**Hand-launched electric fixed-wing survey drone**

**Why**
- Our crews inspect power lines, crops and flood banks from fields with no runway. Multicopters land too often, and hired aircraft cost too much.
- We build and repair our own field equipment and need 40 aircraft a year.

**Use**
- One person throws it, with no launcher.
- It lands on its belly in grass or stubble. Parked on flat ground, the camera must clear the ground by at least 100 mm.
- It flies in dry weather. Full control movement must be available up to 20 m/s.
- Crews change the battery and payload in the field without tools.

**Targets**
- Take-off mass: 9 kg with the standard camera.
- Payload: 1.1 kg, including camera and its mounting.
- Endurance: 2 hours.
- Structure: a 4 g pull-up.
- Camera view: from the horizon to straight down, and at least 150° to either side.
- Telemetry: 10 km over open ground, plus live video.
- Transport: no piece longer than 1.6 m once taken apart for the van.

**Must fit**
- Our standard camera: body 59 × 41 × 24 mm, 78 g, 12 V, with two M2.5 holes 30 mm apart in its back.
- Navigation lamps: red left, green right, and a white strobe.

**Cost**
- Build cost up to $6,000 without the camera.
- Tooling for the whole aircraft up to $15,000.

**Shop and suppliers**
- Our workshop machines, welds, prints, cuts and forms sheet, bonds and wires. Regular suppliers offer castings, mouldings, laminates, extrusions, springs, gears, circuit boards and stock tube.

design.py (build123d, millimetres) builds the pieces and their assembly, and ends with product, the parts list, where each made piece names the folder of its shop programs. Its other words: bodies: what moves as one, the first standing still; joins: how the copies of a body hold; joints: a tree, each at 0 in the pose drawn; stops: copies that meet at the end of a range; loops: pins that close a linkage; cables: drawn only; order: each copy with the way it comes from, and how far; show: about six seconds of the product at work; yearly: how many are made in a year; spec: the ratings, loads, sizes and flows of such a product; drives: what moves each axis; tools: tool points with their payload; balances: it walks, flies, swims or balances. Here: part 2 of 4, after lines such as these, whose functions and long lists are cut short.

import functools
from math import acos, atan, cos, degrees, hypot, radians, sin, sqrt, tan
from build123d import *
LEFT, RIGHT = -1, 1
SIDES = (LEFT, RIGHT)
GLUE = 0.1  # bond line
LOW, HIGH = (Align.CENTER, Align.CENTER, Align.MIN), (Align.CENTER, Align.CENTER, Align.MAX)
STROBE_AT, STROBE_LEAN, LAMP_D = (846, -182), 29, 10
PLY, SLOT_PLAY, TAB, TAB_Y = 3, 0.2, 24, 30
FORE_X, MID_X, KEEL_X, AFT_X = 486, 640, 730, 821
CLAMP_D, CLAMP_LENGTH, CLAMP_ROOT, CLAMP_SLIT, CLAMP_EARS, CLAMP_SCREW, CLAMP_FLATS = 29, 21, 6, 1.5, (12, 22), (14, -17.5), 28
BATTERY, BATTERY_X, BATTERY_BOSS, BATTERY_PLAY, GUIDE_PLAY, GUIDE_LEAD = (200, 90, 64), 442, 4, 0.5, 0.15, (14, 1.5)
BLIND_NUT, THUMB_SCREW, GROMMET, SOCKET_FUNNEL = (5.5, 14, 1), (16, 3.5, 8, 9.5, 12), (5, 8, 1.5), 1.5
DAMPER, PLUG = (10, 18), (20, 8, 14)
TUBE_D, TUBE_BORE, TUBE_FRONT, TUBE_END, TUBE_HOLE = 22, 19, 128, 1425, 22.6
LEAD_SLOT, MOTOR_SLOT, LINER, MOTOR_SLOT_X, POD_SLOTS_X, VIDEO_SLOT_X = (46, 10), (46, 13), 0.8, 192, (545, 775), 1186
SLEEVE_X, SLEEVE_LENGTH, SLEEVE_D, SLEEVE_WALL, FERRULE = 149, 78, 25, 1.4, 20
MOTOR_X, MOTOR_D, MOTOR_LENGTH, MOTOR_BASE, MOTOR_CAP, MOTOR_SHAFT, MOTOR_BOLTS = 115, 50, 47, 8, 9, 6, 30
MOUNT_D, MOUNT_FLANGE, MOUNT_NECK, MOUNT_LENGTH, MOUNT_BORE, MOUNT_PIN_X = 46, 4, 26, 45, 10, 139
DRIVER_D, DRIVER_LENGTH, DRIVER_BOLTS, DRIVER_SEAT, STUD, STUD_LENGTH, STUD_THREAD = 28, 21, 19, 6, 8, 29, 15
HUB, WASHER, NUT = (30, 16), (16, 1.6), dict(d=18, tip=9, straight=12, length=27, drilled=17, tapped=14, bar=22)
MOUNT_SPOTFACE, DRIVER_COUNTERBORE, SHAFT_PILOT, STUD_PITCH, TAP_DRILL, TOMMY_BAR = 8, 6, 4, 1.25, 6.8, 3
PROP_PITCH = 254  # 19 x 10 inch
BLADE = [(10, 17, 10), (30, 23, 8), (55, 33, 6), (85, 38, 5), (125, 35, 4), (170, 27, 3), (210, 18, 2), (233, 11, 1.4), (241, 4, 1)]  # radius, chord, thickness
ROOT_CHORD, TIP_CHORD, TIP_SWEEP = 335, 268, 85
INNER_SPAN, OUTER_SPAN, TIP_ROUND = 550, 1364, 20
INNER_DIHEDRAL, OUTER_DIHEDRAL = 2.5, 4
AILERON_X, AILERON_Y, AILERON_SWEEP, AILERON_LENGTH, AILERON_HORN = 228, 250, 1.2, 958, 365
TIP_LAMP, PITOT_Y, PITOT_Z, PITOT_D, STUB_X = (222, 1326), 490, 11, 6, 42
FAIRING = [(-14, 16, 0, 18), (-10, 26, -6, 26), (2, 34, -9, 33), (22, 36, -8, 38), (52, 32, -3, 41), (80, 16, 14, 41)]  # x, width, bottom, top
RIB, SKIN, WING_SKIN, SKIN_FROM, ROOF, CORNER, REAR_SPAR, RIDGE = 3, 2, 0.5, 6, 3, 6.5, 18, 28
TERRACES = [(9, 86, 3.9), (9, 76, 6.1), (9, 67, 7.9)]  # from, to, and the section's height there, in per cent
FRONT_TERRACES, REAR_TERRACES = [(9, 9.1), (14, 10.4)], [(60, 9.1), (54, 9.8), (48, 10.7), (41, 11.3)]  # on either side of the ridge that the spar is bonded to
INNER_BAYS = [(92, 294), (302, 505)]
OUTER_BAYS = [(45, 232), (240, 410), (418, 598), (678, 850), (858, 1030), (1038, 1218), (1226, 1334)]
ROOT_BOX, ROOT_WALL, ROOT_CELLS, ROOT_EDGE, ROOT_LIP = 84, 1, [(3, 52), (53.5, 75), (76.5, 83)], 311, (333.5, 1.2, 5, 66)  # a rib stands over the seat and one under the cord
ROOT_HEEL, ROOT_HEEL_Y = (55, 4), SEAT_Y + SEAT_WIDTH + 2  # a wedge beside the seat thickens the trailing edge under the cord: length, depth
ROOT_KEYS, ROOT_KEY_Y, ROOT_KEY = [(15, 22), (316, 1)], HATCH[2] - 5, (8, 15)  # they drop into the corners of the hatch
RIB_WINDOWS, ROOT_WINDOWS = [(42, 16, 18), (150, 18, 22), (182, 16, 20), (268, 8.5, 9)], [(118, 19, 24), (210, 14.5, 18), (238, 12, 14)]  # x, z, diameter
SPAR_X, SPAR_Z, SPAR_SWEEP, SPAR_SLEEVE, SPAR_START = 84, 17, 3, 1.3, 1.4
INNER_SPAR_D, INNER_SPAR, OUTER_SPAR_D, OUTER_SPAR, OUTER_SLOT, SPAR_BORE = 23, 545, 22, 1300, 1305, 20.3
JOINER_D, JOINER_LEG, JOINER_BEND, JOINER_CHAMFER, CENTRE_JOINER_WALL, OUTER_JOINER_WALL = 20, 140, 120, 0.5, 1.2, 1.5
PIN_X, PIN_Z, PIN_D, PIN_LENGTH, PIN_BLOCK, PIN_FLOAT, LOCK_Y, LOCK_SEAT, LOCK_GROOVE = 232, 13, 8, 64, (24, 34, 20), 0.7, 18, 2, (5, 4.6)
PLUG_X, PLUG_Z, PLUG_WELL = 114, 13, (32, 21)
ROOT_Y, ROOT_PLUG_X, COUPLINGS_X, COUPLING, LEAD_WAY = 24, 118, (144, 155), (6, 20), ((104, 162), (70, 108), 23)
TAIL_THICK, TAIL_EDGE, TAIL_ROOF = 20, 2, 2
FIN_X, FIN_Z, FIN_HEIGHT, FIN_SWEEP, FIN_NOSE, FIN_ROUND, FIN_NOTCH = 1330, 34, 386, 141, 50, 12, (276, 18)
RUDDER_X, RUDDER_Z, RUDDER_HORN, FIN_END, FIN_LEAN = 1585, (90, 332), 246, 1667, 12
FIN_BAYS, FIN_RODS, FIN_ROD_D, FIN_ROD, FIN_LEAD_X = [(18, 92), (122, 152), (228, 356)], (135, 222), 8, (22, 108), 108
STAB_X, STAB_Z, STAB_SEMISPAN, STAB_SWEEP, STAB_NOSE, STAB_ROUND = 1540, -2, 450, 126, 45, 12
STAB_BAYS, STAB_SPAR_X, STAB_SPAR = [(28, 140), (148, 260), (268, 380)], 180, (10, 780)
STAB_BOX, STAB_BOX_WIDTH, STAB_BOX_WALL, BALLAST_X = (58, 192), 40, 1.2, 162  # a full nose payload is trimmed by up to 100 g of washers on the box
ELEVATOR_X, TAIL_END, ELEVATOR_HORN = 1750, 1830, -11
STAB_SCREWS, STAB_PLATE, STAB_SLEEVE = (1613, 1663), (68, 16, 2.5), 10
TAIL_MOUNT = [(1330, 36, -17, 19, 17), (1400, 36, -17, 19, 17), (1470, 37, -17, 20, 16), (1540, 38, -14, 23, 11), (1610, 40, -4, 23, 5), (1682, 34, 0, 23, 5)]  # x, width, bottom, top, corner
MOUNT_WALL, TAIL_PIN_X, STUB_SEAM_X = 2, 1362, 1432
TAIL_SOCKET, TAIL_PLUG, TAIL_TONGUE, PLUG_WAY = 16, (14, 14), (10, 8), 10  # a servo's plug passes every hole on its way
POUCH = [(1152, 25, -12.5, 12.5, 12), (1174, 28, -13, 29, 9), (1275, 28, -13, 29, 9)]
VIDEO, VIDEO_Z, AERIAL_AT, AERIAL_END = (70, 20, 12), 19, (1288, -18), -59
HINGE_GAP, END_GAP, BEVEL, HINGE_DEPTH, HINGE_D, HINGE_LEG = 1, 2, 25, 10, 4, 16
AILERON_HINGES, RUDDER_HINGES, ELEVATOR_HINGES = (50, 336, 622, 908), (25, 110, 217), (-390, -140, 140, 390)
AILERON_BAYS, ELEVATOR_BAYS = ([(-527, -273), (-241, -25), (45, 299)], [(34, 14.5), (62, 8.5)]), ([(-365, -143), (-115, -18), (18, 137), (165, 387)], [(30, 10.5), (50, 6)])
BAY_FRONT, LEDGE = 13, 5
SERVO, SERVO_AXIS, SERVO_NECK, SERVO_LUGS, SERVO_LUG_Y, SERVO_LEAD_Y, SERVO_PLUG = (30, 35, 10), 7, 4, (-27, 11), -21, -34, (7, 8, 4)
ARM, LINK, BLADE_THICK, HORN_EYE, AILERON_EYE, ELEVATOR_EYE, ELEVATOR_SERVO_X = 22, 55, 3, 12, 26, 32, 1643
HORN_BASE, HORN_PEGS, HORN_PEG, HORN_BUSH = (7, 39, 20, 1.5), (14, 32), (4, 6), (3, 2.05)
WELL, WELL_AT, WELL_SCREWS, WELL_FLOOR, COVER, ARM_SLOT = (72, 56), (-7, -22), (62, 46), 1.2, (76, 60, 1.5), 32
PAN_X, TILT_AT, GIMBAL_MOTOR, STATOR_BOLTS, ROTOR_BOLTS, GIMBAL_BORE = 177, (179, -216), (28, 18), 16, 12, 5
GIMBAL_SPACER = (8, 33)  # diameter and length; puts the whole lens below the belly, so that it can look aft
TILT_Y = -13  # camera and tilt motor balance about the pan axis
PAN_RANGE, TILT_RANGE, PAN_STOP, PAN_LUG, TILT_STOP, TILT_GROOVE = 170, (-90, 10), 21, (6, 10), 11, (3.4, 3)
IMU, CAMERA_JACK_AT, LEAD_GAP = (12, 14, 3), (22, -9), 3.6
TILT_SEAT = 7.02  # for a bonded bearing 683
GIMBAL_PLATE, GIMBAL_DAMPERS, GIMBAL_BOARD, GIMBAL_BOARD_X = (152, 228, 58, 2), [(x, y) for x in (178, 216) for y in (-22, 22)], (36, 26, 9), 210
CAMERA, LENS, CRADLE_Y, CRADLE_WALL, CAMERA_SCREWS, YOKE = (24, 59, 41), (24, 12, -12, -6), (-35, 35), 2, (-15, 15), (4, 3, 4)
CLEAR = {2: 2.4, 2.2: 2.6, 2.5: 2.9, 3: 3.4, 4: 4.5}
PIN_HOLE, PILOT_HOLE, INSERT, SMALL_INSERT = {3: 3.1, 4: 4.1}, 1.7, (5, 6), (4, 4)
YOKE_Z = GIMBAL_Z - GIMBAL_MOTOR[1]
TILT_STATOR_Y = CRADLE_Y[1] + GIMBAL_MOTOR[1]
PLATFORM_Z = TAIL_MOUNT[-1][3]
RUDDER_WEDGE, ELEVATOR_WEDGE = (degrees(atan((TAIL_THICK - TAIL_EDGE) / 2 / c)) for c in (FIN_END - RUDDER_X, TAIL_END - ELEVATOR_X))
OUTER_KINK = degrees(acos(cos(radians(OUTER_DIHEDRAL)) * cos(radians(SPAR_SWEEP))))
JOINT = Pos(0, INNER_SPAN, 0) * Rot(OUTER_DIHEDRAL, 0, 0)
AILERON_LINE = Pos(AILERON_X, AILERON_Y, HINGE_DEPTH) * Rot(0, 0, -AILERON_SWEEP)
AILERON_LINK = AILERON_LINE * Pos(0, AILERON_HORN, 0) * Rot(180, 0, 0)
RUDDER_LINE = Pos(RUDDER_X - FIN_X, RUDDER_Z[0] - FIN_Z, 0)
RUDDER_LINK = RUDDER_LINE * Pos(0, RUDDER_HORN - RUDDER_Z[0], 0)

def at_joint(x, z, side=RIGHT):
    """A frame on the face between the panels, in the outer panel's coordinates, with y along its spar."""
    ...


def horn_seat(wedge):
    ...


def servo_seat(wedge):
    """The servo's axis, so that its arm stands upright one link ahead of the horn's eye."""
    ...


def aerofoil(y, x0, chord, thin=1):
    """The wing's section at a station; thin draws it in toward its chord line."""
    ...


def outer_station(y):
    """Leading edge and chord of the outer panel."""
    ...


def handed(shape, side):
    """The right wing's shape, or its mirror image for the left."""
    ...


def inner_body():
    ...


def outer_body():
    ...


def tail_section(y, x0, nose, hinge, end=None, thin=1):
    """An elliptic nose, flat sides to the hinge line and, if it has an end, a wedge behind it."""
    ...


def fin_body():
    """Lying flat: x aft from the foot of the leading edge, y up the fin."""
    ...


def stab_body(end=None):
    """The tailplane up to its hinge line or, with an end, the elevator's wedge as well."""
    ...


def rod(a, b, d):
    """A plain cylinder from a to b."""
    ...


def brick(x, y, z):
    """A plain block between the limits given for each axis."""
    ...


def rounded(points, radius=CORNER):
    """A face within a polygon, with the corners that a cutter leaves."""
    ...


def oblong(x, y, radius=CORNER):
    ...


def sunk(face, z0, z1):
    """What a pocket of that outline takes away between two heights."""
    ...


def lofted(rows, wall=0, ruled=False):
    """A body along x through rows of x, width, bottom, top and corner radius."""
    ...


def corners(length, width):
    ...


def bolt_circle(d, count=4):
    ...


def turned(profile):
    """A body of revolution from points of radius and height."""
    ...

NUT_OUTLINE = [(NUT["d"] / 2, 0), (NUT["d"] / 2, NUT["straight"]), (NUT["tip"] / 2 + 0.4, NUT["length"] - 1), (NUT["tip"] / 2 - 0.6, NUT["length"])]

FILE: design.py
def make_prop_nut():
    with BuildPart() as nut:
        add(turned([(0, 0), *NUT_OUTLINE, (0, NUT["length"])]))
        Cylinder(STUD / 2, NUT["tapped"], align=LOW, mode=Mode.SUBTRACT)
        Cylinder(TAP_DRILL / 2, NUT["drilled"], align=LOW, mode=Mode.SUBTRACT)
        add(rod((0, -NUT["d"], NUT["bar"]), (0, NUT["d"], NUT["bar"]), TOMMY_BAR), mode=Mode.SUBTRACT)
    return nut.part


def slot_outline(x, slot, less=0):
    length, width = (size / 2 - less for size in slot)
    return oblong((x - length, x + length), (-width, width), 4.5 - less)


def lead_slot(x, slot, way=-1):
    """The slot that lets leads out of the tube's underside, or its top."""
    return sunk(slot_outline(x, slot), 0, way * TUBE_D)


def make_lead_sleeve():
    """Doubles the tube where the motor's leads come out; along x."""
    with BuildPart() as sleeve:
        with BuildSketch(Plane.YZ):
            Circle(SLEEVE_D / 2)
            Circle(SLEEVE_D / 2 - SLEEVE_WALL, mode=Mode.SUBTRACT)
        extrude(amount=SLEEVE_LENGTH)
        add(lead_slot(MOTOR_SLOT_X - SLEEVE_X, MOTOR_SLOT), mode=Mode.SUBTRACT)
    return sleeve.part


def make_tube_ferrule():
    """Keeps the tube's end from splitting round the motor mount; along x."""
    x = MOUNT_PIN_X - TUBE_FRONT
    with BuildPart() as ferrule:
        with BuildSketch(Plane.YZ):
            Circle(SLEEVE_D / 2)
            Circle(SLEEVE_D / 2 - SLEEVE_WALL, mode=Mode.SUBTRACT)
        extrude(amount=FERRULE)
        add(rod((x, -SLEEVE_D, 0), (x, SLEEVE_D, 0), PIN_HOLE[3]), mode=Mode.SUBTRACT)
    return ferrule.part


# ---------------------------------------------------------------- wing, each panel in its own coordinates

def chord_x(place, share, y):
    """Where a percentage of the chord lies at a station."""
    return place(y)[0] + place(y)[1] * share / 100


def between(y0, y1, front, rear, radius=CORNER):
    """The plan between two stations; front and rear each hold an x for both."""
    return rounded([(front[0], y0), (rear[0], y0), (rear[1], y1), (front[1], y1)], radius)


def inner_station(y):
    return 0, ROOT_CHORD


def hinge_x(y):
    return AILERON_X + (y - AILERON_Y) * tan(radians(AILERON_SWEEP))


def bays(place, spans, outer=False):
    """Outline and depth of each terrace of each bay, the deepest of a bay first. A ridge stays over the spar."""
    pockets = []
    for span in spans:
        beside = outer and span[1] > AILERON_Y and span[0] < AILERON_Y + AILERON_LENGTH
        ahead, behind = ([SPAR_X + outer * y * tan(radians(SPAR_SWEEP)) + way * RIDGE / 2 for y in span] for way in (-1, 1))

        def edge(share):
            return [min(chord_x(place, share, y), hinge_x(y) - REAR_SPAR if beside else 2 * ROOT_CHORD) for y in span]

        rows = [(edge(front), edge(rear), height) for front, rear, height in TERRACES[-1 if beside else 0:]]
        rows += [(edge(front), ahead, height) for front, height in FRONT_TERRACES] + [(behind, edge(rear), height) for rear, height in REAR_TERRACES]
        pockets += [(between(*span, front, rear), round(place(span[1])[1] * height / 100 - ROOF, 1)) for front, rear, height in rows[::-1]]
    return pockets


def joint_wells(y0, y1):
    """Pockets at a panel's joint for the plug and for the block of its pin."""
    plug = oblong((PLUG_X - PLUG_WELL[0] / 2 - 12, PLUG_X + PLUG_WELL[0] / 2), sorted((y0, y0 + (y1 - y0) * 1.6)))
    return [(plug, PLUG_WELL[1]), (oblong((PIN_X - PIN_BLOCK[0] / 2 - GLUE, PIN_X + PIN_BLOCK[0] / 2 + GLUE), sorted((y0, y1))), PIN_BLOCK[2])]


def well_outline(play=0):
    (x, y), (length, width) = WELL_AT, WELL
    return oblong((x - length / 2 - play, x + length / 2 + play), (y - width / 2 - play, y + width / 2 + play), CORNER + play)


def flat(face, place):
    """A face moved to a place, and laid back on z = 0 looking up."""
    moved = place * face
    moved = Pos(0, 0, -moved.center().Z) * moved
    return moved if moved.normal_at().Z > 0 else -moved


WELL_DEPTH = HINGE_DEPTH + SERVO[2] / 2 + WELL_FLOOR


def inner_pockets():
    return [*bays(inner_station, INNER_BAYS), *joint_wells(INNER_SPAN + 12, INNER_SPAN - PIN_BLOCK[1] - GLUE), (oblong(*LEAD_WAY[:2]), LEAD_WAY[2])]


def outer_pockets():
    servo = AILERON_LINK * servo_seat(0)
    channel = flat(oblong((-66, -34), (SERVO_LEAD_Y - 7, SERVO_LEAD_Y + 7)), servo)
    return [*bays(outer_station, OUTER_BAYS, True), *joint_wells(-12, PIN_BLOCK[1] + GLUE), (flat(well_outline(GLUE), servo), WELL_DEPTH), (channel, 14)]


def cut_out(length):
    """The room for a control surface, behind its hinge line."""
    return oblong((-HINGE_GAP, 130), (-END_GAP, length + END_GAP), 3.2)


def spar_bed(d, y0, y1):
    """A slot from the underside with a round top and end, along y."""
    with BuildPart() as bed:
        with BuildSketch(Plane.XZ.offset(-y1)):
            with Locations((0, -SPAR_Z)):
                SlotCenterToCenter(2 * SPAR_Z, d + GLUE, rotation=90)
        extrude(amount=y1 - y0)
        with Locations((0, y1, 0)):
            Sphere((d + GLUE) / 2, rotation=(90, 0, 0))
    return bed.part


def hinge_holes(line, stations, way):
    """Mouth, direction, diameter and depth of the holes for hinge pins; way is -1 ahead of the line, +1 behind it."""
    return [((line * Pos(0, y, 0)).position, Plane(line).x_dir * way, HINGE_D + GLUE, HINGE_LEG + 0.5) for y in stations]


def horn_holes(seat):
    return [((seat * Pos(x, 0, 0)).position, -Plane(seat).z_dir, HORN_PEG[0] + GLUE, HORN_PEG[1] + 0.5) for x in HORN_PEGS]


def drilled(holes):
    return [rod(Vector(at) - Vector(way), Vector(at) + Vector(way) * depth, d) for at, way, d, depth in holes]


PITOT_HOLES = [((0, PITOT_Y, PITOT_Z), (1, 0, 0), 4, 42), ((STUB_X, PITOT_Y, 36), (0, 0, -1), 3, 10)]
LAMP_HOLE = [((*TIP_LAMP, 31), (0, 0, -1), LAMP_D + GLUE, 14)]


def inner_core(side):
    with BuildPart() as core:
        add(inner_body())
        split(bisect_by=Plane.XY.offset(WING_SKIN))
        for face, depth in inner_pockets()[::-1]:
            add(sunk(face, -1, depth), mode=Mode.SUBTRACT)
        add(Pos(SPAR_X, 0, SPAR_Z) * spar_bed(INNER_SPAR_D, 0, INNER_SPAN), mode=Mode.SUBTRACT)
        if side == RIGHT:
            add(drilled(PITOT_HOLES), mode=Mode.SUBTRACT)
    return handed(core.part, side)


@functools.cache
def outer_core():
    with BuildPart() as core:
        add(outer_body())
        split(bisect_by=Plane.XY.offset(WING_SKIN))
        for face, depth in outer_pockets()[::-1]:
            add(sunk(face, -1, depth), mode=Mode.SUBTRACT)
        add(at_joint(SPAR_X, SPAR_Z) * spar_bed(OUTER_SPAR_D, -5, OUTER_SLOT), mode=Mode.SUBTRACT)
        add(sunk(flat(cut_out(AILERON_LENGTH), AILERON_LINE), -1, 50), mode=Mode.SUBTRACT)
        add(drilled(hinge_holes(AILERON_LINE, AILERON_HINGES, -1) + LAMP_HOLE), mode=Mode.SUBTRACT)
    return core.part


def make_inner_core_left():
    return inner_core(LEFT)


def make_inner_core_right():
    return inner_core(RIGHT)


def make_outer_core_left():
    return handed(outer_core(), LEFT)


def make_outer_core_right():
    return outer_core()


def underside(place, *span):
    """The plan of a panel's flat underside."""
    return between(*span, *([chord_x(place, share, y) for y in span] for share in (SKIN_FROM, 100)), 1)


@functools.cache
def make_inner_skin():
    with BuildPart() as skin:
        extrude(underside(inner_station, ROOT_BOX, INNER_SPAN - RIB), WING_SKIN)
    return skin.part


@functools.cache
def make_outer_skin():
    with BuildPart() as skin:
        with BuildSketch():
            add(underside(outer_station, RIB, OUTER_SPAN - TIP_ROUND))
            add([flat(cut_out(AILERON_LENGTH), AILERON_LINE), flat(well_outline(GLUE), AILERON_LINK * servo_seat(0))], mode=Mode.SUBTRACT)
            with Locations(flat(oblong((-1, 1), (-1, 1), 0.5), at_joint(PIN_X, PIN_Z) * Pos(0, LOCK_Y, 0)).center()):
                Circle(4, mode=Mode.SUBTRACT)
        extrude(amount=WING_SKIN)
    return skin.part


def bevelled(body, line, y0, y1):
    """The part of a body behind a hinge line, with a bevel on each side so that it can swing."""
    lean = HINGE_GAP + 29 * tan(radians(BEVEL))
    with BuildPart() as wedge:
        with BuildSketch(Plane.XZ.offset(-y1)):
            Polygon((HINGE_GAP, -1), (lean, -30), (150, -30), (150, 30), (lean, 30), (HINGE_GAP, 1), align=None)
        extrude(amount=y1 - y0)
    return body & (line * wedge.part)


def surface_pockets(spans, terraces):
    """Outline and depth of the bays of a control surface and, last, of the rebate for their skin."""
    rebate = oblong((BAY_FRONT - LEDGE, terraces[-1][0] + LEDGE), (spans[0][0] - LEDGE, spans[-1][1] + LEDGE))
    return [*((oblong((BAY_FRONT, rear), span), depth) for span in spans for rear, depth in terraces), (rebate, SKIN)]


def surface_skin(bays_):
    with BuildPart() as skin:
        with BuildSketch():
            add(surface_pockets(*bays_)[-1][0])
            offset(amount=-GLUE)
            with Locations(*[(x, 0) for x in HORN_PEGS]):
                Circle(HORN_PEG[0] / 2 + GLUE, mode=Mode.SUBTRACT)
        extrude(amount=SKIN)
    return skin.part


@functools.cache
def make_aileron_skin():
    return surface_skin(AILERON_BAYS)


def make_elevator_skin():
    return surface_skin(ELEVATOR_BAYS)


def aileron_body():
    return bevelled(outer_body(), AILERON_LINE, 0, AILERON_LENGTH)


AILERON_SEAT = AILERON_LINK * horn_seat(0)
AILERON_HOLES = hinge_holes(AILERON_LINE, AILERON_HINGES, 1) + horn_holes(AILERON_SEAT)


@functools.cache
def make_aileron_right():
    with BuildPart() as aileron:
        add(aileron_body())
        add([AILERON_SEAT * sunk(face, -depth, 1) for face, depth in surface_pockets(*AILERON_BAYS)], mode=Mode.SUBTRACT)
        add(drilled(AILERON_HOLES), mode=Mode.SUBTRACT)
    return aileron.part


def make_aileron_left():
    return handed(make_aileron_right(), LEFT)


def rib_windows(y0, y1, windows=RIB_WINDOWS):
    return [rod((x, y0, z), (x, y1, z), d) for x, z, d in windows]


def root_box(side):
    """The wing's hard root, in the inner panel's coordinates. It leads the spar's load into the cord and the seat, and holds the plugs."""
    section_, (key_d, key_length), (lip_x, lip_z, lip_d, lip_y) = Face(aerofoil(0, 0, ROOT_CHORD)), ROOT_KEY, ROOT_LIP
    key, end = [(0, -key_length), (key_d / 4, -key_length), (key_d / 2, 5 - key_length)], side * ROOT_BOX
    with BuildSketch() as room:
        add(Plane.XZ.to_local_coords(section_))
        split(bisect_by=Plane.YZ.offset(ROOT_EDGE), keep=Keep.BOTTOM)
        offset(amount=-ROOT_WALL)
    with BuildPart() as box:
        extrude(section_, ROOT_BOX, dir=(0, side, 0))
        for y0, y1 in ROOT_CELLS:
            extrude(Plane.XZ.offset(-side * y0) * room.sketch, y1 - y0, dir=(0, side, 0), mode=Mode.SUBTRACT)
        add(rib_windows(0, end, RIB_WINDOWS + ROOT_WINDOWS), mode=Mode.SUBTRACT)
        add([rod((SPAR_X, 0, SPAR_Z), (SPAR_X, end, SPAR_Z), INNER_SPAR_D + 2 * (GLUE + SPAR_SLEEVE)), rod((lip_x, side * lip_y, lip_z), (lip_x, end, lip_z), lip_d)])
        with BuildSketch(Plane.XZ.offset(-side * ROOT_HEEL_Y)):
            Polygon((ROOT_CHORD - ROOT_HEEL[0], 0), (ROOT_CHORD, -ROOT_HEEL[1]), (ROOT_CHORD, 0), align=None)
        extrude(amount=ROOT_BOX - ROOT_HEEL_Y, dir=(0, side, 0))
        add([Pos(x, side * ROOT_KEY_Y) * turned([*key, (key_d / 2, top), (0, top)]) for x, top in ROOT_KEYS])
        with Locations((ROOT_PLUG_X, side * ROOT_Y)):
            Box(PLUG[0] + 4, PLUG[1] + 4, PLUG[2] + 2, align=LOW)
            Box(PLUG[0] + 2 * GLUE, PLUG[1] + 2 * GLUE, PLUG[2], align=LOW, mode=Mode.SUBTRACT)
            Box(PLUG[0] - 4, PLUG[1] - 2, PLUG[2] + 2, align=LOW, mode=Mode.SUBTRACT)
        for x in COUPLINGS_X if side == RIGHT else ():
            with Locations((x, ROOT_Y)):
                Cylinder(COUPLING[0] / 2 + 2, COUPLING[1] / 2 + 2, align=LOW)
                Cylinder(COUPLING[0] / 2 + GLUE, COUPLING[1] / 2, align=LOW, mode=Mode.SUBTRACT)
                Cylinder(COUPLING[0] / 2 - 1, COUPLING[1] / 2 + 2, align=LOW, mode=Mode.SUBTRACT)
        add([rod((SPAR_X, side * y, SPAR_Z), (SPAR_X, end, SPAR_Z), d) for y, d in ((RIB, INNER_SPAR_D + 2 * GLUE), (0, JOINER_D + 1))], mode=Mode.SUBTRACT)
        split(bisect_by=Plane(Rot(-side * (INNER_DIHEDRAL + 90), 0, 0)))
    return box.part


def make_root_box_left():
    return root_box(LEFT)


def make_root_box_right():
    return root_box(RIGHT)


@functools.cache
def joint_rib(outer):
    """The rib on either side of the right panel joint, with the block for the pin; in the outer panel's coordinates.
    Each is located on its spar's end, and the outer one has a slot for the pin, which sets only the incidence."""
    panel, way = (Location(), 1) if outer else (JOINT.inverse() * Pos(0, INNER_SPAN, 0), -1)
    section_ = aerofoil(RIB, *outer_station(RIB)) if outer else aerofoil(-RIB, 0, ROOT_CHORD)
    pin, spar = at_joint(PIN_X, PIN_Z), at_joint(SPAR_X, SPAR_Z) if outer else panel * Pos(SPAR_X, 0, SPAR_Z)
    with BuildPart() as blank:
        extrude(Face(section_), 2 * RIB, dir=(0, -way, 0))
        add(sunk(oblong((PIN_X - PIN_BLOCK[0] / 2, PIN_X + PIN_BLOCK[0] / 2), sorted((-way * 10, way * PIN_BLOCK[1]))), WING_SKIN, PIN_BLOCK[2]))
    with BuildPart() as rib:
        add(panel * blank.part)
        split(bisect_by=Plane(Rot(-OUTER_DIHEDRAL / 2 - 90, 0, 0)), keep=Keep.TOP if outer else Keep.BOTTOM)
        add(rib_windows(-9, 9), mode=Mode.SUBTRACT)
        add(spar * rod((0, -9, 0), (0, 9, 0), (OUTER_SPAR_D if outer else INNER_SPAR_D) + 3 * GLUE), mode=Mode.SUBTRACT)
        add(at_joint(PLUG_X, PLUG_Z) * brick((-PLUG[0] / 2 - GLUE, PLUG[0] / 2 + GLUE), (-9, 9), (-PLUG[1] / 2 - GLUE, PLUG[1] / 2 + GLUE)), mode=Mode.SUBTRACT)
        if not outer:
            add(pin * rod((0, -PIN_LENGTH / 2, 0), (0, RIB, 0), PIN_D + GLUE), mode=Mode.SUBTRACT)
        else:
            with BuildSketch(Plane(pin * Rot(-90, 0, 0)).offset(-RIB)):
                SlotCenterToCenter(2 * PIN_FLOAT, PIN_D + 0.3)
            extrude(amount=RIB + PIN_LENGTH / 2 + 4, mode=Mode.SUBTRACT)
            add(pin * rod((0, LOCK_Y, -PIN_Z), (0, LOCK_Y, LOCK_SEAT + INSERT[1] - PIN_Z), INSERT[0]), mode=Mode.SUBTRACT)
            add(pin * rod((0, LOCK_Y, -PIN_Z), (0, LOCK_Y, 0), CLEAR[4]), mode=Mode.SUBTRACT)
    return rib.part


def make_end_rib_left():
    return handed(joint_rib(False), LEFT)


def make_end_rib_right():
    return joint_rib(False)


def make_root_rib_left():
    return handed(joint_rib(True), LEFT)


def make_root_rib_right():
    return joint_rib(True)


def joiner(angle, wall):
    """A tube with one bend at the origin; its legs rise toward +y on either side."""
    reach, rise = JOINER_LEG * cos(radians(angle / 2)), JOINER_LEG * sin(radians(angle / 2))
    with BuildPart() as tube:
        with BuildLine() as path:
            FilletPolyline((-reach, rise), (0, 0), (reach, rise), radius=JOINER_BEND)
        with BuildSketch(Plane((-reach, rise, 0), z_dir=(reach, -rise, 0))):
            Circle(JOINER_D / 2)
            Circle(JOINER_D / 2 - wall, mode=Mode.SUBTRACT)
        sweep(path=path.line)
        chamfer([end.outer_wire().edge() for end in tube.faces().filter_by(GeomType.PLANE)], JOINER_CHAMFER)
    return tube.part


def make_centre_joiner():
    return joiner(2 * INNER_DIHEDRAL, CENTRE_JOINER_WALL)


@functools.cache
def make_outer_joiner():
    return joiner(OUTER_KINK, OUTER_JOINER_WALL)


LOCK_AT = PIN_LENGTH / 2 + LOCK_Y


@functools.cache
def make_panel_pin():
    """Keeps the outer panel from turning; the lock screw enters its groove."""
    with BuildPart() as pin:
        Cylinder(PIN_D / 2, PIN_LENGTH, align=LOW)
        chamfer(pin.edges().filter_by(GeomType.CIRCLE), 1)
        with BuildSketch(Plane.XZ):
            with Locations((LOCK_GROOVE[0] / 2, LOCK_AT)):
                Rectangle(PIN_D, LOCK_GROOVE[1], align=(Align.MIN, Align.CENTER))
        revolve(axis=Axis.Z, mode=Mode.SUBTRACT)
    return pin.part


def make_pitot_fairing():
    """Slides over the right inner panel's leading edge."""
    with BuildPart() as fairing:
        add(lofted([(x, w, z0, z1, 0.45 * min(w, z1 - z0)) for x, w, z0, z1 in FAIRING]))
        extrude(Face(aerofoil(-30, 0, ROOT_CHORD)), 60, dir=(0, 1, 0), mode=Mode.SUBTRACT)
        add(brick((chord_x(inner_station, SKIN_FROM, 0) - GLUE, ROOT_CHORD), (-30, 30), (0, 2)), mode=Mode.SUBTRACT)
        add([rod((-20, 0, PITOT_Z), (6, 0, PITOT_Z), PITOT_D + GLUE), rod((STUB_X, 0, 30), (STUB_X, 0, 45), 5 + GLUE)], mode=Mode.SUBTRACT)
    return fairing.part


# ---------------------------------------------------------------- tail

def behind_nose(sweep_, nose, y0, y1, margin, rear):
    """The plan of a tail surface's flat side between two stations."""
    return rounded([(sweep_ * abs(y0) + nose + margin, y0), (rear, y0), (rear, y1), (sweep_ * abs(y1) + nose + margin, y1)])


FIN_SERVO = RUDDER_LINK * servo_seat(RUDDER_WEDGE)
FIN_HOLES = [((x, 0, 0), (0, 1, 0), FIN_ROD_D + GLUE, FIN_ROD[1] + 0.5) for x in FIN_RODS] + [((FIN_LEAD_X, 0, 0), (0, 1, 0), PLUG_WAY, 24)]


def fin_pockets():
    """Routed from the right side, which the skin closes."""
    slope, rear, lead = FIN_SWEEP / FIN_HEIGHT, RUDDER_X - FIN_X - REAR_SPAR, FIN_SERVO.position + Vector(WELL_AT[0] - WELL[0] / 2, SERVO_LEAD_Y)
    hollows = [(behind_nose(slope, FIN_NOSE, *span, 8, rear), TAIL_THICK - TAIL_ROOF) for span in FIN_BAYS]
    channel = oblong((lead.X - 16, lead.X + 4), (FIN_BAYS[0][1] - 14, lead.Y + 10))
    return [*hollows, (channel, 14), (behind_nose(slope, FIN_NOSE, FIN_BAYS[0][0] - 8, FIN_BAYS[-1][1] + 8, 1, rear + 8), SKIN)]


def fin_cut_outs():
    return [flat(cut_out(RUDDER_Z[1] - RUDDER_Z[0]), RUDDER_LINE), oblong((FIN_NOTCH[0], FIN_NOTCH[0] + 90), (-20, FIN_NOTCH[1]), 3.2)]


def make_fin_core():
    with BuildPart() as fin:
        add(fin_body())
        add([sunk(face, -TAIL_THICK, depth - TAIL_THICK / 2) for face, depth in fin_pockets()], mode=Mode.SUBTRACT)
        add(sunk(flat(well_outline(GLUE), FIN_SERVO), TAIL_THICK / 2 - WELL_DEPTH, TAIL_THICK), mode=Mode.SUBTRACT)
        add([sunk(face, -TAIL_THICK, TAIL_THICK) for face in fin_cut_outs()], mode=Mode.SUBTRACT)
        add(drilled(FIN_HOLES + hinge_holes(RUDDER_LINE, RUDDER_HINGES, -1)), mode=Mode.SUBTRACT)
    return fin.part


def make_fin_skin():
    with BuildPart() as skin:
        with BuildSketch():
            add(fin_pockets()[-1][0])
            offset(amount=-GLUE)
        extrude(amount=SKIN)
    return skin.part


def rudder_body():
    return bevelled(fin_body(), RUDDER_LINE, 0, RUDDER_Z[1] - RUDDER_Z[0])


RUDDER_HOLES = hinge_holes(RUDDER_LINE, RUDDER_HINGES, 1) + horn_holes(RUDDER_LINK * horn_seat(RUDDER_WEDGE))


def make_rudder():
    with BuildPart() as rudder:
        add(rudder_body())
        add(drilled(RUDDER_HOLES), mode=Mode.SUBTRACT)
    return rudder.part


ELEVATOR_LINE = Pos(ELEVATOR_X - STAB_X, 0, 0)
ELEVATOR_LINK = ELEVATOR_LINE * Pos(0, ELEVATOR_HORN, 0)
STAB_HOLES = [((x - STAB_X, 0, TAIL_THICK / 2), (0, 0, -1), STAB_SLEEVE + 2 * GLUE, TAIL_THICK + 4) for x in STAB_SCREWS]
ELEVATOR_SEAT = ELEVATOR_LINK * horn_seat(ELEVATOR_WEDGE)
ELEVATOR_HOLES = hinge_holes(ELEVATOR_LINE, ELEVATOR_HINGES, 1) + horn_holes(ELEVATOR_SEAT)


def stab_box_outline(play=0):
    half = STAB_BOX_WIDTH / 2 + play
    return oblong((STAB_BOX[0] - play, STAB_BOX[1] + play), (-half, half), CORNER + play)


def stab_pockets():
    """Routed from the top, which the skin closes."""
    slope, rear, end = STAB_SWEEP / STAB_SEMISPAN, ELEVATOR_X - STAB_X - REAR_SPAR, STAB_SPAR[1] / 2 + 14
    hollows = [(behind_nose(slope, STAB_NOSE, side * y0, side * y1, 8, rear), TAIL_THICK - TAIL_ROOF) for y0, y1 in STAB_BAYS for side in SIDES]
    spar = oblong((STAB_SPAR_X - STAB_SPAR[0] / 2 - GLUE, STAB_SPAR_X + STAB_SPAR[0] / 2 + GLUE), (8 - end, end - 8), 3.2)
    front = STAB_NOSE + 1
    rebate = rounded([(front, 0), (front + slope * end, -end), (rear + 8, -end), (rear + 8, end), (front + slope * end, end)])
    return [*hollows, (stab_box_outline(GLUE), TAIL_THICK - TAIL_ROOF), (spar, SKIN + STAB_SPAR[0]), (rebate, SKIN)]


def make_tailplane_core():
    with BuildPart() as stab:
        add(stab_body())
        add([sunk(face, TAIL_THICK / 2 - depth, TAIL_THICK) for face, depth in stab_pockets()], mode=Mode.SUBTRACT)
        add(drilled(STAB_HOLES + hinge_holes(ELEVATOR_LINE, ELEVATOR_HINGES, -1)), mode=Mode.SUBTRACT)
    return stab.part


def make_tailplane_skin():
    with BuildPart() as skin:
        with BuildSketch():
            add(stab_pockets()[-1][0])
            offset(amount=-GLUE)
            add(stab_box_outline(GLUE), mode=Mode.SUBTRACT)
        extrude(amount=SKIN)
    return skin.part


STAB_SPAR_AT = Pos(STAB_SPAR_X, 0, (TAIL_THICK - STAB_SPAR[0]) / 2 - SKIN)


def make_tailplane_box():
    """The tailplane's hard middle: it holds the spar, and the two screws clamp it to the saddle of the tail mount."""
    z0, z1, wall, socket = TAIL_ROOF - TAIL_THICK / 2, TAIL_THICK / 2, STAB_BOX_WALL, STAB_SPAR[0] + 2 * GLUE
    screws = [(x - STAB_X, 0, z0) for x in STAB_SCREWS]
    with BuildPart() as box:
        add(sunk(stab_box_outline(), z0, z1))
        add(sunk(stab_box_outline(-wall), z0 + wall, z1 - wall), mode=Mode.SUBTRACT)
        with Locations(*screws, (BALLAST_X, 0, z0)):
            Cylinder(STAB_SLEEVE / 2, z1 - z0, align=LOW)
        with Locations(*screws):
            Cylinder(CLEAR[4] / 2, z1 - z0, align=LOW, mode=Mode.SUBTRACT)
        with Locations((BALLAST_X, 0, z1)):
            Cylinder(INSERT[0] / 2, INSERT[1] + 6, align=HIGH, mode=Mode.SUBTRACT)
        with Locations(STAB_SPAR_AT):
            Box(socket + 2 * wall, STAB_BOX_WIDTH - wall, socket + 2 * wall)
            Box(socket, STAB_BOX_WIDTH, socket, mode=Mode.SUBTRACT)
        add([rod((x + 22, -STAB_BOX_WIDTH, 1), (x + 22, STAB_BOX_WIDTH, 1), 8) for x, *_ in screws], mode=Mode.SUBTRACT)  # the powder runs out here
    return box.part


def elevator_body():
    return bevelled(stab_body(TAIL_END - STAB_X), ELEVATOR_LINE, -STAB_SEMISPAN - 1, STAB_SEMISPAN + 1)


def make_elevator():
    with BuildPart() as elevator:
        add(elevator_body())
        add([ELEVATOR_SEAT * sunk(face, -depth, 1) for face, depth in surface_pockets(*ELEVATOR_BAYS)], mode=Mode.SUBTRACT)
        add(drilled(ELEVATOR_HOLES), mode=Mode.SUBTRACT)
    return elevator.part


def make_tailplane_plate():
    """Its sleeves pass through the foam and bear on the tailplane's box."""
    length, width, thick = STAB_PLATE
    half = (STAB_SCREWS[1] - STAB_SCREWS[0]) / 2
    with BuildPart() as plate:
        with BuildSketch():
            SlotOverall(length, width)
        extrude(amount=-thick)
        with Locations((-half, 0), (half, 0)):
            Cylinder(STAB_SLEEVE / 2, TAIL_ROOF, align=LOW)
        chamfer(plate.edges().group_by(Axis.Z)[-1], 0.5)
        with Locations(Pos(-half, 0, -thick) * Rot(180, 0, 0)):
            CounterSinkHole(CLEAR[4] / 2, 4.5, counter_sink_angle=90)
        with Locations((half, 0)):
            Hole(CLEAR[4] / 2)
    return plate.part


ELEVATOR_SERVO = Pos(ELEVATOR_SERVO_X, ELEVATOR_HORN, PLATFORM_Z + SERVO[2] / 2)
STAB_TOP, TAIL_PIN_SEAT, TAIL_SCREW = STAB_Z + TAIL_THICK / 2, -14, 45


def tailplane_room(play=0):
    """What the tailplane takes out of the tail mount."""
    front = STAB_X - 0.3 - play
    with BuildPart() as room:
        with BuildSketch(Plane.XZ):
            with Locations((STAB_X + STAB_NOSE, STAB_Z)):
                Ellipse(STAB_X + STAB_NOSE - front, TAIL_THICK / 2 + play)
            Polygon((front, STAB_Z), (front, -30), (TAIL_END, -30), (TAIL_END, STAB_TOP + play), (STAB_X + STAB_NOSE, STAB_TOP + play), align=None)
        extrude(amount=30, both=True)
    return room.part

def make_tail_mount():
    """In airframe coordinates: a socket for the boom, the foot of the fin and a closed saddle for the tailplane."""
    foot = Plane((FIN_X, 0, FIN_Z), x_dir=(1, 0, 0), z_dir=(0, -1, 0))
    with BuildPart() as mount:
        add(lofted(TAIL_MOUNT))
        extrude(foot * Face(tail_section(0, 0, FIN_NOSE, RUDDER_X - FIN_X, FIN_END - FIN_X)).split(Plane.YZ.offset(FIN_NOTCH[0]), Keep.BOTTOM).split(Plane.YZ.offset(2)), FIN_Z - TUBE_D / 2, dir=(0, 0, -1))
        add((lofted(TAIL_MOUNT, MOUNT_WALL) & brick((TUBE_END + MOUNT_WALL, TAIL_MOUNT[-1][0] - MOUNT_WALL), (-30, 30), (-30, 30))) - tailplane_room(MOUNT_WALL), mode=Mode.SUBTRACT)
        add(sunk(oblong((FIN_X + FIN_NOSE, RUDDER_X), (-8, 8)), TUBE_D / 2 + 2.5, FIN_Z - MOUNT_WALL), mode=Mode.SUBTRACT)
        add([rod((FIN_X + x, 0, FIN_Z - FIN_ROD[0] - 2), (FIN_X + x, 0, FIN_Z - 1), FIN_ROD_D + 4) for x in FIN_RODS])
        add([rod((x, 0, STAB_TOP - 1), (x, 0, PLATFORM_Z - 1), 11) for x in STAB_SCREWS])
        lugs = [(ELEVATOR_SERVO * Pos(x, -SERVO_LUG_Y, -1)).position for x in SERVO_LUGS]
        add([rod(p - Vector(0, 0, 8), p, 6) for p in lugs])
        add(tailplane_room(), mode=Mode.SUBTRACT)
        add([rod((FIN_X - 1, 0, 0), (TUBE_END, 0, 0), TUBE_D + 2 * GLUE), rod((TUBE_END - 1, 0, 0), (TUBE_END + 5, 0, 0), TUBE_BORE)], mode=Mode.SUBTRACT)
        chamfer([e for e in mount.edges().filter_by(GeomType.CIRCLE).group_by(Axis.X)[0] if abs(e.radius - TUBE_D / 2 - GLUE) < 0.01], 0.8)
        add([rod((FIN_X + x, 0, FIN_Z - FIN_ROD[0]), (FIN_X + x, 0, FIN_Z), FIN_ROD_D + GLUE) for x in FIN_RODS], mode=Mode.SUBTRACT)
        add([rod((x, 0, STAB_TOP), (x, 0, STAB_TOP + 10), INSERT[0]) for x in STAB_SCREWS], mode=Mode.SUBTRACT)
        add([rod(p - Vector(0, 0, 6), p, PILOT_HOLE) for p in lugs], mode=Mode.SUBTRACT)
        add([rod((TAIL_PIN_X, 0, z0), (TAIL_PIN_X, 0, z1), d) for z0, z1, d in ((-20, TAIL_PIN_SEAT, 8), (-20, FIN_Z, CLEAR[4]), (TAIL_PIN_SEAT + TAIL_SCREW - INSERT[1], FIN_Z, INSERT[0]))], mode=Mode.SUBTRACT)
        add([rod((FIN_X + FIN_LEAD_X, 0, FIN_Z - 5), (FIN_X + FIN_LEAD_X, 0, FIN_Z), PLUG_WAY), sunk(oblong((1556, 1582), (11, 17), 2.5), STAB_TOP + 8, PLATFORM_Z + 2)], mode=Mode.SUBTRACT)
        add([brick((STUB_SEAM_X, STUB_SEAM_X + 1), sorted((side * 9.5, side * 11)), (19, FIN_Z)) for side in SIDES], mode=Mode.SUBTRACT)
    return mount.part


def make_boom_pouch():
    """In airframe coordinates: carries the video transmitter on the boom."""
    end = POUCH[-1][0]
    with BuildPart() as pouch:
        add(lofted(POUCH, ruled=True))
        add(rod((POUCH[0][0], 0, 0), (end, 0, 0), TUBE_D + 2 * GLUE), mode=Mode.SUBTRACT)
        add(brick((end - VIDEO[0], end), (-VIDEO[1] / 2 - GLUE, VIDEO[1] / 2 + GLUE), (VIDEO_Z - VIDEO[2] / 2, VIDEO_Z + VIDEO[2] / 2 + GLUE)), mode=Mode.SUBTRACT)
        add(brick((POUCH[1][0], end - VIDEO[0] + 1), (-5, 5), (0, VIDEO_Z + 5)), mode=Mode.SUBTRACT)
    return pouch.part


# ---------------------------------------------------------------- linkages, about the servo's axis or the hinge line

def well_screws():
    return [(WELL_AT[0] + x, WELL_AT[1] + y) for x, y in corners(*WELL_SCREWS)]


@functools.cache
def make_servo_well():
    floor = -SERVO[2] / 2
    with BuildPart() as well:
        add(sunk(well_outline(), floor - WELL_FLOOR, HINGE_DEPTH))
        add(sunk(well_outline(-1.2), floor, HINGE_DEPTH), mode=Mode.SUBTRACT)
        with Locations(*[(x, y, floor) for x, y in well_screws()]):
            Cylinder(3.6, HINGE_DEPTH - floor, align=LOW)
        with Locations(*[(x, SERVO_LUG_Y, floor) for x in SERVO_LUGS]):
            Cylinder(3, -1 - floor, align=LOW)
        with Locations(*[(x, y, HINGE_DEPTH) for x, y in well_screws()], *[(x, SERVO_LUG_Y, -1) for x in SERVO_LUGS]):
            Cylinder(PILOT_HOLE / 2, 10, align=HIGH, mode=Mode.SUBTRACT)
        add(rod((-50, SERVO_LEAD_Y, 1), (-38, SERVO_LEAD_Y, 1), PLUG_WAY), mode=Mode.SUBTRACT)
    return well.part


def make_servo_well_left():
    return handed(make_servo_well(), LEFT)


@functools.cache
def make_servo_cover():
    with BuildPart() as cover:
        with BuildSketch():
            with Locations(WELL_AT):
                RectangleRounded(*COVER[:2], 4)
            with Locations(*well_screws()):
                Circle(CLEAR[2.2] / 2, mode=Mode.SUBTRACT)
            SlotOverall(ARM_SLOT, BLADE_THICK + 2, mode=Mode.SUBTRACT)
        extrude(amount=COVER[2])
    return cover.part


def horn(eye):
    """Stands on z = 0, with its eye over the hinge line."""
    x0, x1, width, thick = HORN_BASE
    with BuildPart() as piece:
        extrude(oblong((x0, x1), (-width / 2, width / 2), 3), thick)
        with BuildSketch(Plane.XZ):
            Polygon((x0, 1), (x1 - 6, 1), (2, eye + 2.2), (-2, eye - 2.2), align=None)
            with Locations((0, eye)):
                Circle(3.4)
                Circle(HORN_BUSH[0] / 2 + GLUE, mode=Mode.SUBTRACT)
        extrude(amount=BLADE_THICK / 2, both=True)
        with Locations(*[(x, 0) for x in HORN_PEGS]):
            Cylinder(HORN_PEG[0] / 2, HORN_PEG[1], align=HIGH)
        chamfer(piece.edges().group_by(Axis.Z)[0], 0.5)
    return piece.part


@functools.cache
def make_aileron_horn():
    return horn(AILERON_EYE)


def make_control_horn():
    return horn(HORN_EYE)


def make_elevator_horn():
    return horn(ELEVATOR_EYE)


# ---------------------------------------------------------------- camera gimbal

def make_gimbal_plate():
    x0, x1, width, thick = GIMBAL_PLATE
    with BuildPart() as plate:
        with BuildSketch():
            add(rounded([(x0, -13), (x0 + 18, -width / 2), (x1, -width / 2), (x1, width / 2), (x0 + 18, width / 2), (x0, 13)]))
            with Locations(*GIMBAL_DAMPERS, (PAN_X - PAN_STOP, 0)):
                Circle(CLEAR[3] / 2, mode=Mode.SUBTRACT)
            with Locations((PAN_X, 0)):
                Circle(GIMBAL_BORE / 2 + 1, mode=Mode.SUBTRACT)
                with Locations(*bolt_circle(STATOR_BOLTS)):
                    Circle(CLEAR[2] / 2, mode=Mode.SUBTRACT)
        extrude(amount=thick)
    return plate.part


@functools.cache
def make_gimbal_spacer():
    """Stands between the nose's deck and a damper."""
    return tube(GIMBAL_SPACER[0], CLEAR[3], GIMBAL_SPACER[1])


def make_gimbal_yoke():
    """Hangs from the pan motor at the origin; the motor's arm is on the right, the bearing's on the left. The lug behind meets the pan stop."""
    (bridge, near, far), x, z = YOKE, TILT_AT[0] - PAN_X, TILT_AT[1] - YOKE_Z
    left, right = TILT_Y + CRADLE_Y[0], TILT_Y + TILT_STATOR_Y
    with BuildPart() as yoke:
        with BuildSketch():
            Circle(GIMBAL_MOTOR[0] / 2 - 1)
            add([oblong((x - 10, x + 10), (left - near, right + far), 1), oblong((0, PAN_STOP + PAN_LUG[0] / 2 + 1), (-4, 4), 1)])
        extrude(amount=-bridge)
        with Locations((PAN_STOP, 0)):
            Box(PAN_LUG[0], 2 * PAN_STOP * sin(radians(PAN_RANGE)) - 3, PAN_LUG[1], align=LOW)
        for y, thick, boss in ((left, near, 8), (right + far, far, GIMBAL_MOTOR[0] / 2)):
            with BuildSketch(Plane.XZ.offset(-y)):
                Polygon((x - 9, -1), (x - 7, z), (x + 7, z), (x + 9, -1), align=None)
                with Locations((x, z)):
                    Circle(boss)
            extrude(amount=thick)
        add([rod((u, v, -bridge), (u, v, 0), d) for u, v, d in [(0, 0, GIMBAL_BORE), *((*p, CLEAR[2]) for p in bolt_circle(ROTOR_BOLTS))]], mode=Mode.SUBTRACT)
        add([rod((x + u, right, z + v), (x + u, right + far, z + v), d) for u, v, d in [(0, 0, GIMBAL_BORE), (-x, -z - 10, GIMBAL_BORE), *((*p, CLEAR[2]) for p in bolt_circle(STATOR_BOLTS))]], mode=Mode.SUBTRACT)
        add([rod((x, left - near, z + v), (x, left, z + v), d) for v, d in ((0, TILT_SEAT), (TILT_STOP, 3 + 2 * GLUE))], mode=Mode.SUBTRACT)
    return yoke.part


def make_camera_cradle():
    """About the tilt axis; open to the front. The tilt stop runs in the groove on the left, and the leads go aft through the gap on the right."""
    depth, width, height = CAMERA
    left, right = CRADLE_Y
    play, (y_jack, z_jack) = degrees((TILT_GROOVE[0] - 3) / 2 / TILT_STOP), CAMERA_JACK_AT
    with BuildPart() as cradle:
        with BuildSketch(Plane.YZ.offset(1 - depth / 2)):
            add(oblong((left + 1, right), (-height / 2 - 2.3, height / 2 + 2.3), 4))
        extrude(amount=depth - 1 + CRADLE_WALL)
        add(brick((-depth, depth / 2), (-width / 2 - 0.3, width / 2 + 0.3), (-height / 2 - 0.3, height / 2 + 0.3)), mode=Mode.SUBTRACT)
        add([rod((0, left, 0), (0, 0, 0), 3 + 2 * GLUE), rod((0, 0, 0), (0, right, 0), GIMBAL_BORE)], mode=Mode.SUBTRACT)
        for x, z in bolt_circle(ROTOR_BOLTS):
            add([rod((x, left, z), (x, right - 3, z), 4.4), rod((x, 0, z), (x, right, z), CLEAR[2])], mode=Mode.SUBTRACT)
        add([rod((0, y, 0), (depth, y, 0), CLEAR[2.5]) for y in CAMERA_SCREWS], mode=Mode.SUBTRACT)
        add([brick((0, depth), (width / 2, right), (-LEAD_GAP / 2, LEAD_GAP / 2)), brick((0, depth), (y_jack - 5, y_jack + 5), (z_jack - 3, z_jack + 3))], mode=Mode.SUBTRACT)
        with BuildSketch(Plane.XZ.offset(-left - 1)):
            SlotArc(Edge.make_circle(TILT_STOP, start_angle=90 + TILT_RANGE[0] + play, end_angle=90 + TILT_RANGE[1] - play), TILT_GROOVE[0])
        extrude(amount=-TILT_GROOVE[1], mode=Mode.SUBTRACT)
    return cradle.part


# ---------------------------------------------------------------- bought units

def tube(d, bore, length):
    with BuildPart() as piece:
        Cylinder(d / 2, length, align=LOW)
        if bore:
            Cylinder(bore / 2, length, align=LOW, mode=Mode.SUBTRACT)
    return piece.part


def case(size, radius=2):
    """A cased unit that stands on z = 0."""
    with BuildPart() as piece:
        Box(*size, align=LOW)
        fillet(piece.edges().filter_by(Axis.Z), radius)
        chamfer(piece.edges().group_by(Axis.Z)[-1], radius / 3)
    return piece.part


def make_main_tube():
    """Roll-wrapped carbon, cut and drilled; in airframe coordinates."""
    with BuildPart() as piece:
        add(Pos(TUBE_FRONT, 0, 0) * Rot(0, 90, 0) * tube(TUBE_D, TUBE_BORE, TUBE_END - TUBE_FRONT))
        add([*(lead_slot(x, MOTOR_SLOT) for x in (MOTOR_SLOT_X, POD_SLOTS_X[0])), lead_slot(POD_SLOTS_X[1], LEAD_SLOT), lead_slot(VIDEO_SLOT_X, LEAD_SLOT, 1)], mode=Mode.SUBTRACT)
        add([*(rod((x, -TUBE_D, 0), (x, TUBE_D, 0), PIN_HOLE[3]) for x in (MOUNT_PIN_X, AFT_X + PLY - CLAMP_SCREW[0])), rod((TAIL_PIN_X, 0, -TUBE_D), (TAIL_PIN_X, 0, TUBE_D), PIN_HOLE[4])], mode=Mode.SUBTRACT)
    return piece.part


@functools.cache
def slot_liner(slot, d):
    """Covers the edge of a slot in the tube's underside, out to a diameter."""
    with BuildPart() as liner:
        add(sunk(slot_outline(0, slot, GLUE / 2), -d, 0) & rod((-30, 0, 0), (30, 0, 0), d - GLUE))
        add([sunk(slot_outline(0, slot, LINER), -d, 0), rod((-30, 0, 0), (30, 0, 0), TUBE_BORE - 1)], mode=Mode.SUBTRACT)
    return liner.part


def make_battery():
    """A cased pack with an XT90 plug fixed in its rear face."""
    rear = Pos(BATTERY[0] / 2, 0, BATTERY[2] / 2) * Rot(0, 90, 0)
    with BuildPart() as battery:
        add(case(BATTERY, 4))
        add([rear * sunk(oblong((-11.5, 11.5), (-6, 6), 2.5), 0, BATTERY_BOSS), rear * sunk(oblong((-9.9, 9.9), (-4.4, 4.4), 2), 0, BATTERY_BOSS + 10)])
        chamfer(battery.edges().group_by(Axis.X)[-1], SOCKET_FUNNEL / 2)
    return battery.part


def make_tailplane_spar():
    with BuildPart() as spar:
        Box(STAB_SPAR[0], STAB_SPAR[1], STAB_SPAR[0])
        Box(STAB_SPAR[0] - 1.5, STAB_SPAR[1], STAB_SPAR[0] - 1.5, mode=Mode.SUBTRACT)
    return spar.part


BELL_END, MOTOR_BEARINGS, MOTOR_BEARING = MOTOR_LENGTH - MOTOR_CAP, (0, 31), (15, 5)


def make_motor_stator():
    """The mounting face lies on z = 0."""
    r = MOTOR_D / 2
    with BuildPart() as stator:
        add(turned([(4, 0), (r - 2, 0), (r - 0.5, 3), (r - 0.5, MOTOR_BASE), (9, MOTOR_BASE), (9, BELL_END - 2), (4, BELL_END - 2)]))
        with BuildSketch(Plane.XY.offset(MOTOR_BASE + 5)):
            Circle(r - 4.5)
            with PolarLocations(r - 8, 12):
                Rectangle(9, 2, mode=Mode.SUBTRACT)
            Circle(8, mode=Mode.SUBTRACT)
        extrude(amount=20)
        with Locations(*[(0, 0, z) for z in MOTOR_BEARINGS]):
            Cylinder(MOTOR_BEARING[0] / 2, MOTOR_BEARING[1], align=LOW, mode=Mode.SUBTRACT)
        with Locations(*bolt_circle(MOTOR_BOLTS)):
            Cylinder(2, MOTOR_BASE, align=LOW, mode=Mode.SUBTRACT)
        with PolarLocations(17, 4):
            Cylinder(3.5, MOTOR_BASE, align=LOW, mode=Mode.SUBTRACT)
    return stator.part


def make_motor_bell():
    with BuildPart() as bell:
        add(Pos(0, 0, MOTOR_BASE + 1) * tube(MOTOR_D, MOTOR_D - 3.6, BELL_END - MOTOR_BASE - 1))
        with Locations((0, 0, MOTOR_BASE + 15)):
            with PolarLocations(MOTOR_D / 2 - 2.8, 14):
                Box(2.4, 7, 20)
    return bell.part


def make_motor_cap():
    r = MOTOR_D / 2
    with BuildPart() as cap:
        add(turned([(MOTOR_SHAFT / 2, BELL_END), (r, BELL_END), (r, BELL_END + 4), (r - 7, MOTOR_LENGTH), (MOTOR_SHAFT / 2, MOTOR_LENGTH)]))
        with Locations((0, 0, BELL_END)):
            with Locations(*bolt_circle(DRIVER_BOLTS, 3)):
                Cylinder(1.5, MOTOR_CAP, align=LOW, mode=Mode.SUBTRACT)
            with PolarLocations(18.5, 6):
                Cylinder(3.5, MOTOR_CAP, align=LOW, mode=Mode.SUBTRACT)
    return cap.part


def make_motor_shaft():
    """With the collar that takes the thrust."""
    r = MOTOR_SHAFT / 2
    return turned([(0, -4), (4.4, -4), (4.4, -0.05), (r, -0.05), (r, MOTOR_LENGTH + 3), (0, MOTOR_LENGTH + 3)])


def make_propeller():
    """The hub stands on z = 0 and the blades lie along x; it pulls toward +z."""
    with BuildPart() as blade:
        for radius, chord, thick in BLADE:
            twist = min(degrees(atan(PROP_PITCH / radians(360) / radius)), 38)
            with BuildSketch(Plane((radius, 0, HUB[1] / 2), x_dir=(0, 1, 0), z_dir=(1, 0, 0))):
                Ellipse(chord / 2, thick / 2, rotation=twist)
        loft()
    with BuildPart() as propeller:
        Cylinder(HUB[0] / 2, HUB[1], align=LOW)
        add([blade.part, Rot(0, 0, 180) * blade.part])
        Cylinder((STUD + GLUE) / 2, HUB[1], align=LOW, mode=Mode.SUBTRACT)
    return propeller.part


SERVO_JACK = Pos(SERVO_AXIS - SERVO[0], SERVO_LEAD_Y, 0)


def plug_tongue(length, tight):
    """Along x; the cut corner keys it."""
    with BuildPart() as tongue:
        with BuildSketch(Plane.YZ):
            Polygon((-3, -1.2 - tight), (3, -1.2 - tight), (3, 0.2), (2, 1.2 + tight), (-3, 1.2 + tight), align=None)
        extrude(amount=length)
    return tongue.part


@functools.cache
def make_servo_case():
    """A wing servo that lies flat; its output points along +y to the origin."""
    length, height, thick = SERVO
    with BuildPart() as servo:
        add(brick((SERVO_AXIS - length, SERVO_AXIS), (-SERVO_NECK - height, -SERVO_NECK), (-thick / 2, thick / 2)))
        fillet(servo.edges().filter_by(Axis.Y), 1)
        with BuildSketch():
            with Locations((sum(SERVO_LUGS) / 2, SERVO_LUG_Y)):
                SlotCenterToCenter(SERVO_LUGS[1] - SERVO_LUGS[0], 7)
            with Locations(*[(x, SERVO_LUG_Y) for x in SERVO_LUGS]):
                Circle(CLEAR[2.2] / 2, mode=Mode.SUBTRACT)
        extrude(amount=1, both=True)
        add([rod((0, -SERVO_NECK - 10, 0), (0, 0, 0), 5.1), rod((0, -SERVO_NECK - 10, 0), (0, -SERVO_NECK - 7, 0), 7.1)], mode=Mode.SUBTRACT)
        add(SERVO_JACK * plug_tongue(4.5, 0), mode=Mode.SUBTRACT)
    return servo.part


@functools.cache
def make_servo_plug():
    length, width, thick = SERVO_PLUG
    with BuildPart() as plug:
        add([brick((-length, 0), (-width / 2, width / 2), (-thick / 2, thick / 2)), plug_tongue(4, 0.02)])
    return plug.part


@functools.cache
def make_servo_arm():
    """The splined output with its arm and screw."""
    with BuildPart() as arm:
        with BuildSketch(Plane.XZ):
            Circle(4.2)
            Polygon((-3.6, 0), (3.6, 0), (2.4, ARM), (-2.4, ARM), align=None)
            with Locations((0, ARM)):
                Circle(2.6)
                Circle(1.03, mode=Mode.SUBTRACT)
        extrude(amount=BLADE_THICK / 2, both=True)
        add([rod((0, -SERVO_NECK - 9.9, 0), (0, BLADE_THICK / 2 + 1, 0), 5), rod((0, -SERVO_NECK - 9.9, 0), (0, -SERVO_NECK - 7.1, 0), 7)])
    return arm.part


CLEVIS = dict(slot=10, length=20, d=5, width=8)
CLEVIS_SHANK = (CLEVIS["width"] + BLADE_THICK) / 2 + GLUE


@functools.cache
def make_clevis():
    with BuildPart() as clevis:
        with BuildSketch(Plane.XZ):
            with Locations((CLEVIS["slot"] / 2, 0)):
                SlotCenterToCenter(CLEVIS["slot"], CLEVIS["d"])
            Circle(0.8, mode=Mode.SUBTRACT)
        extrude(amount=CLEVIS["width"] / 2, both=True)
        add(rod((0, -CLEVIS["width"], 0), (0, 0, 0), 2), mode=Mode.SUBTRACT)
        add(rod((CLEVIS["slot"], 0, 0), (CLEVIS["length"], 0, 0), CLEVIS["d"] - 0.2))
        add(brick((-5, CLEVIS["slot"]), (-BLADE_THICK / 2 - GLUE, BLADE_THICK / 2 + GLUE), (-5, 5)), mode=Mode.SUBTRACT)
        add(rod((CLEVIS["slot"], 0, 0), (CLEVIS["length"], 0, 0), 2.5), mode=Mode.SUBTRACT)
    return clevis.part


@functools.cache
def make_hinge_fork():
    with BuildPart() as fork:
        Sphere(HINGE_D / 2 - 0.05)
        add(rod((-HINGE_LEG, 0, 0), (-0.6, 0, 0), HINGE_D))
        add(brick((-2.6, 3), (-0.75, 0.75), (-3, 3)), mode=Mode.SUBTRACT)
        add(rod((0, -1, 0), (0, 1, 0), 1.2))
    return fork.part


@functools.cache
def make_hinge_tongue():
    with BuildPart() as tongue:
        add([rod((2.6, 0, 0), (HINGE_LEG, 0, 0), HINGE_D), rod((0, -0.7, 0), (0, 0.7, 0), 3.6), brick((0, 3), (-0.7, 0.7), (-1.4, 1.4))])
        add(rod((0, -1, 0), (0, 1, 0), 1.3), mode=Mode.SUBTRACT)
    return tongue.part


@functools.cache
def make_gimbal_stator():
    """The mounting face lies on z = 0; the encoder is in the base."""
    r, height = GIMBAL_MOTOR[0] / 2, GIMBAL_MOTOR[1]
    with BuildPart() as stator:
        add(turned([(4.6, 0), (r, 0), (r, 6), (r - 3, 6), (r - 3, height - 5), (3.55, height - 5), (3.55, 2), (4.6, 2)]))
        with Locations(*bolt_circle(STATOR_BOLTS)):
            Cylinder(1, 5.5, align=LOW, mode=Mode.SUBTRACT)
    return stator.part


@functools.cache
def make_gimbal_rotor():
    r, height, bore = GIMBAL_MOTOR[0] / 2, GIMBAL_MOTOR[1], GIMBAL_BORE / 2
    with BuildPart() as rotor:
        add(turned([(bore, 0.5), (4.4, 0.5), (4.4, 1.95), (3.5, 1.95), (3.5, height - 4.95), (4.4, height - 4.95), (4.4, height - 4.5), (r - 2.5, height - 4.5), (r - 2.5, 6.5), (r, 6.5), (r, height - 1), (r - 1, height), (bore, height)]))
        with Locations(*[(x, y, height) for x, y in bolt_circle(ROTOR_BOLTS)]):
            Cylinder(1, 4.5, align=HIGH, mode=Mode.SUBTRACT)
    return rotor.part


def make_lead_bush():
    r = GIMBAL_BORE / 2
    return turned([(r, 0), (r + 0.95, 0), (r + 0.95, GIMBAL_PLATE[3]), (r + 2, GIMBAL_PLATE[3]), (r + 2, GIMBAL_PLATE[3] + 1), (r + 0.5, GIMBAL_PLATE[3] + 1), (r, GIMBAL_PLATE[3] + 0.5)])


CAMERA_JACK = Pos(CAMERA[0] / 2, *CAMERA_JACK_AT) * Rot(0, 0, 180)


def make_camera():
    d, length, y, z = LENS
    front = -CAMERA[0] / 2
    with BuildPart() as camera:
        Box(*CAMERA)
        fillet(camera.edges().filter_by(Axis.X), 3)
        add(rod((front - length, y, z), (front, y, z), d))
        add(rod((front - length, y, z), (front - length + 2, y, z), d - 5), mode=Mode.SUBTRACT)
        with Locations((front - length + 12, y, z)):
            Sphere(11.5)
        add([*(rod((-front - 6, y, 0), (-front, y, 0), 2.5) for y in CAMERA_SCREWS), CAMERA_JACK * plug_tongue(4.5, 0)], mode=Mode.SUBTRACT)
    return camera.part


@functools.cache
def make_damper():
    d, height = DAMPER
    with BuildPart() as damper:
        add(turned([(0, 0), (d / 2, 0), (d / 2, 5), (d / 2 - 1, height / 2), (d / 2, height - 5), (d / 2, height), (0, height)]))
        with Locations((0, 0, 0), (0, 0, height - 5)):
            Cylinder(1.5, 5, align=LOW, mode=Mode.SUBTRACT)
    return damper.part


@functools.cache
def make_harness_plug():
    """Mates along -y at y = 0; the cut corner of its tongue keys it."""
    with BuildPart() as plug:
        add(brick((-PLUG[0] / 2, PLUG[0] / 2), (0, PLUG[2]), (-PLUG[1] / 2, PLUG[1] / 2)))
        with BuildSketch(Plane.XZ):
            Polygon((-8, -2), (8, -2), (8, 0), (6, 2), (-8, 2), align=None)
        extrude(amount=5)
    return plug.part
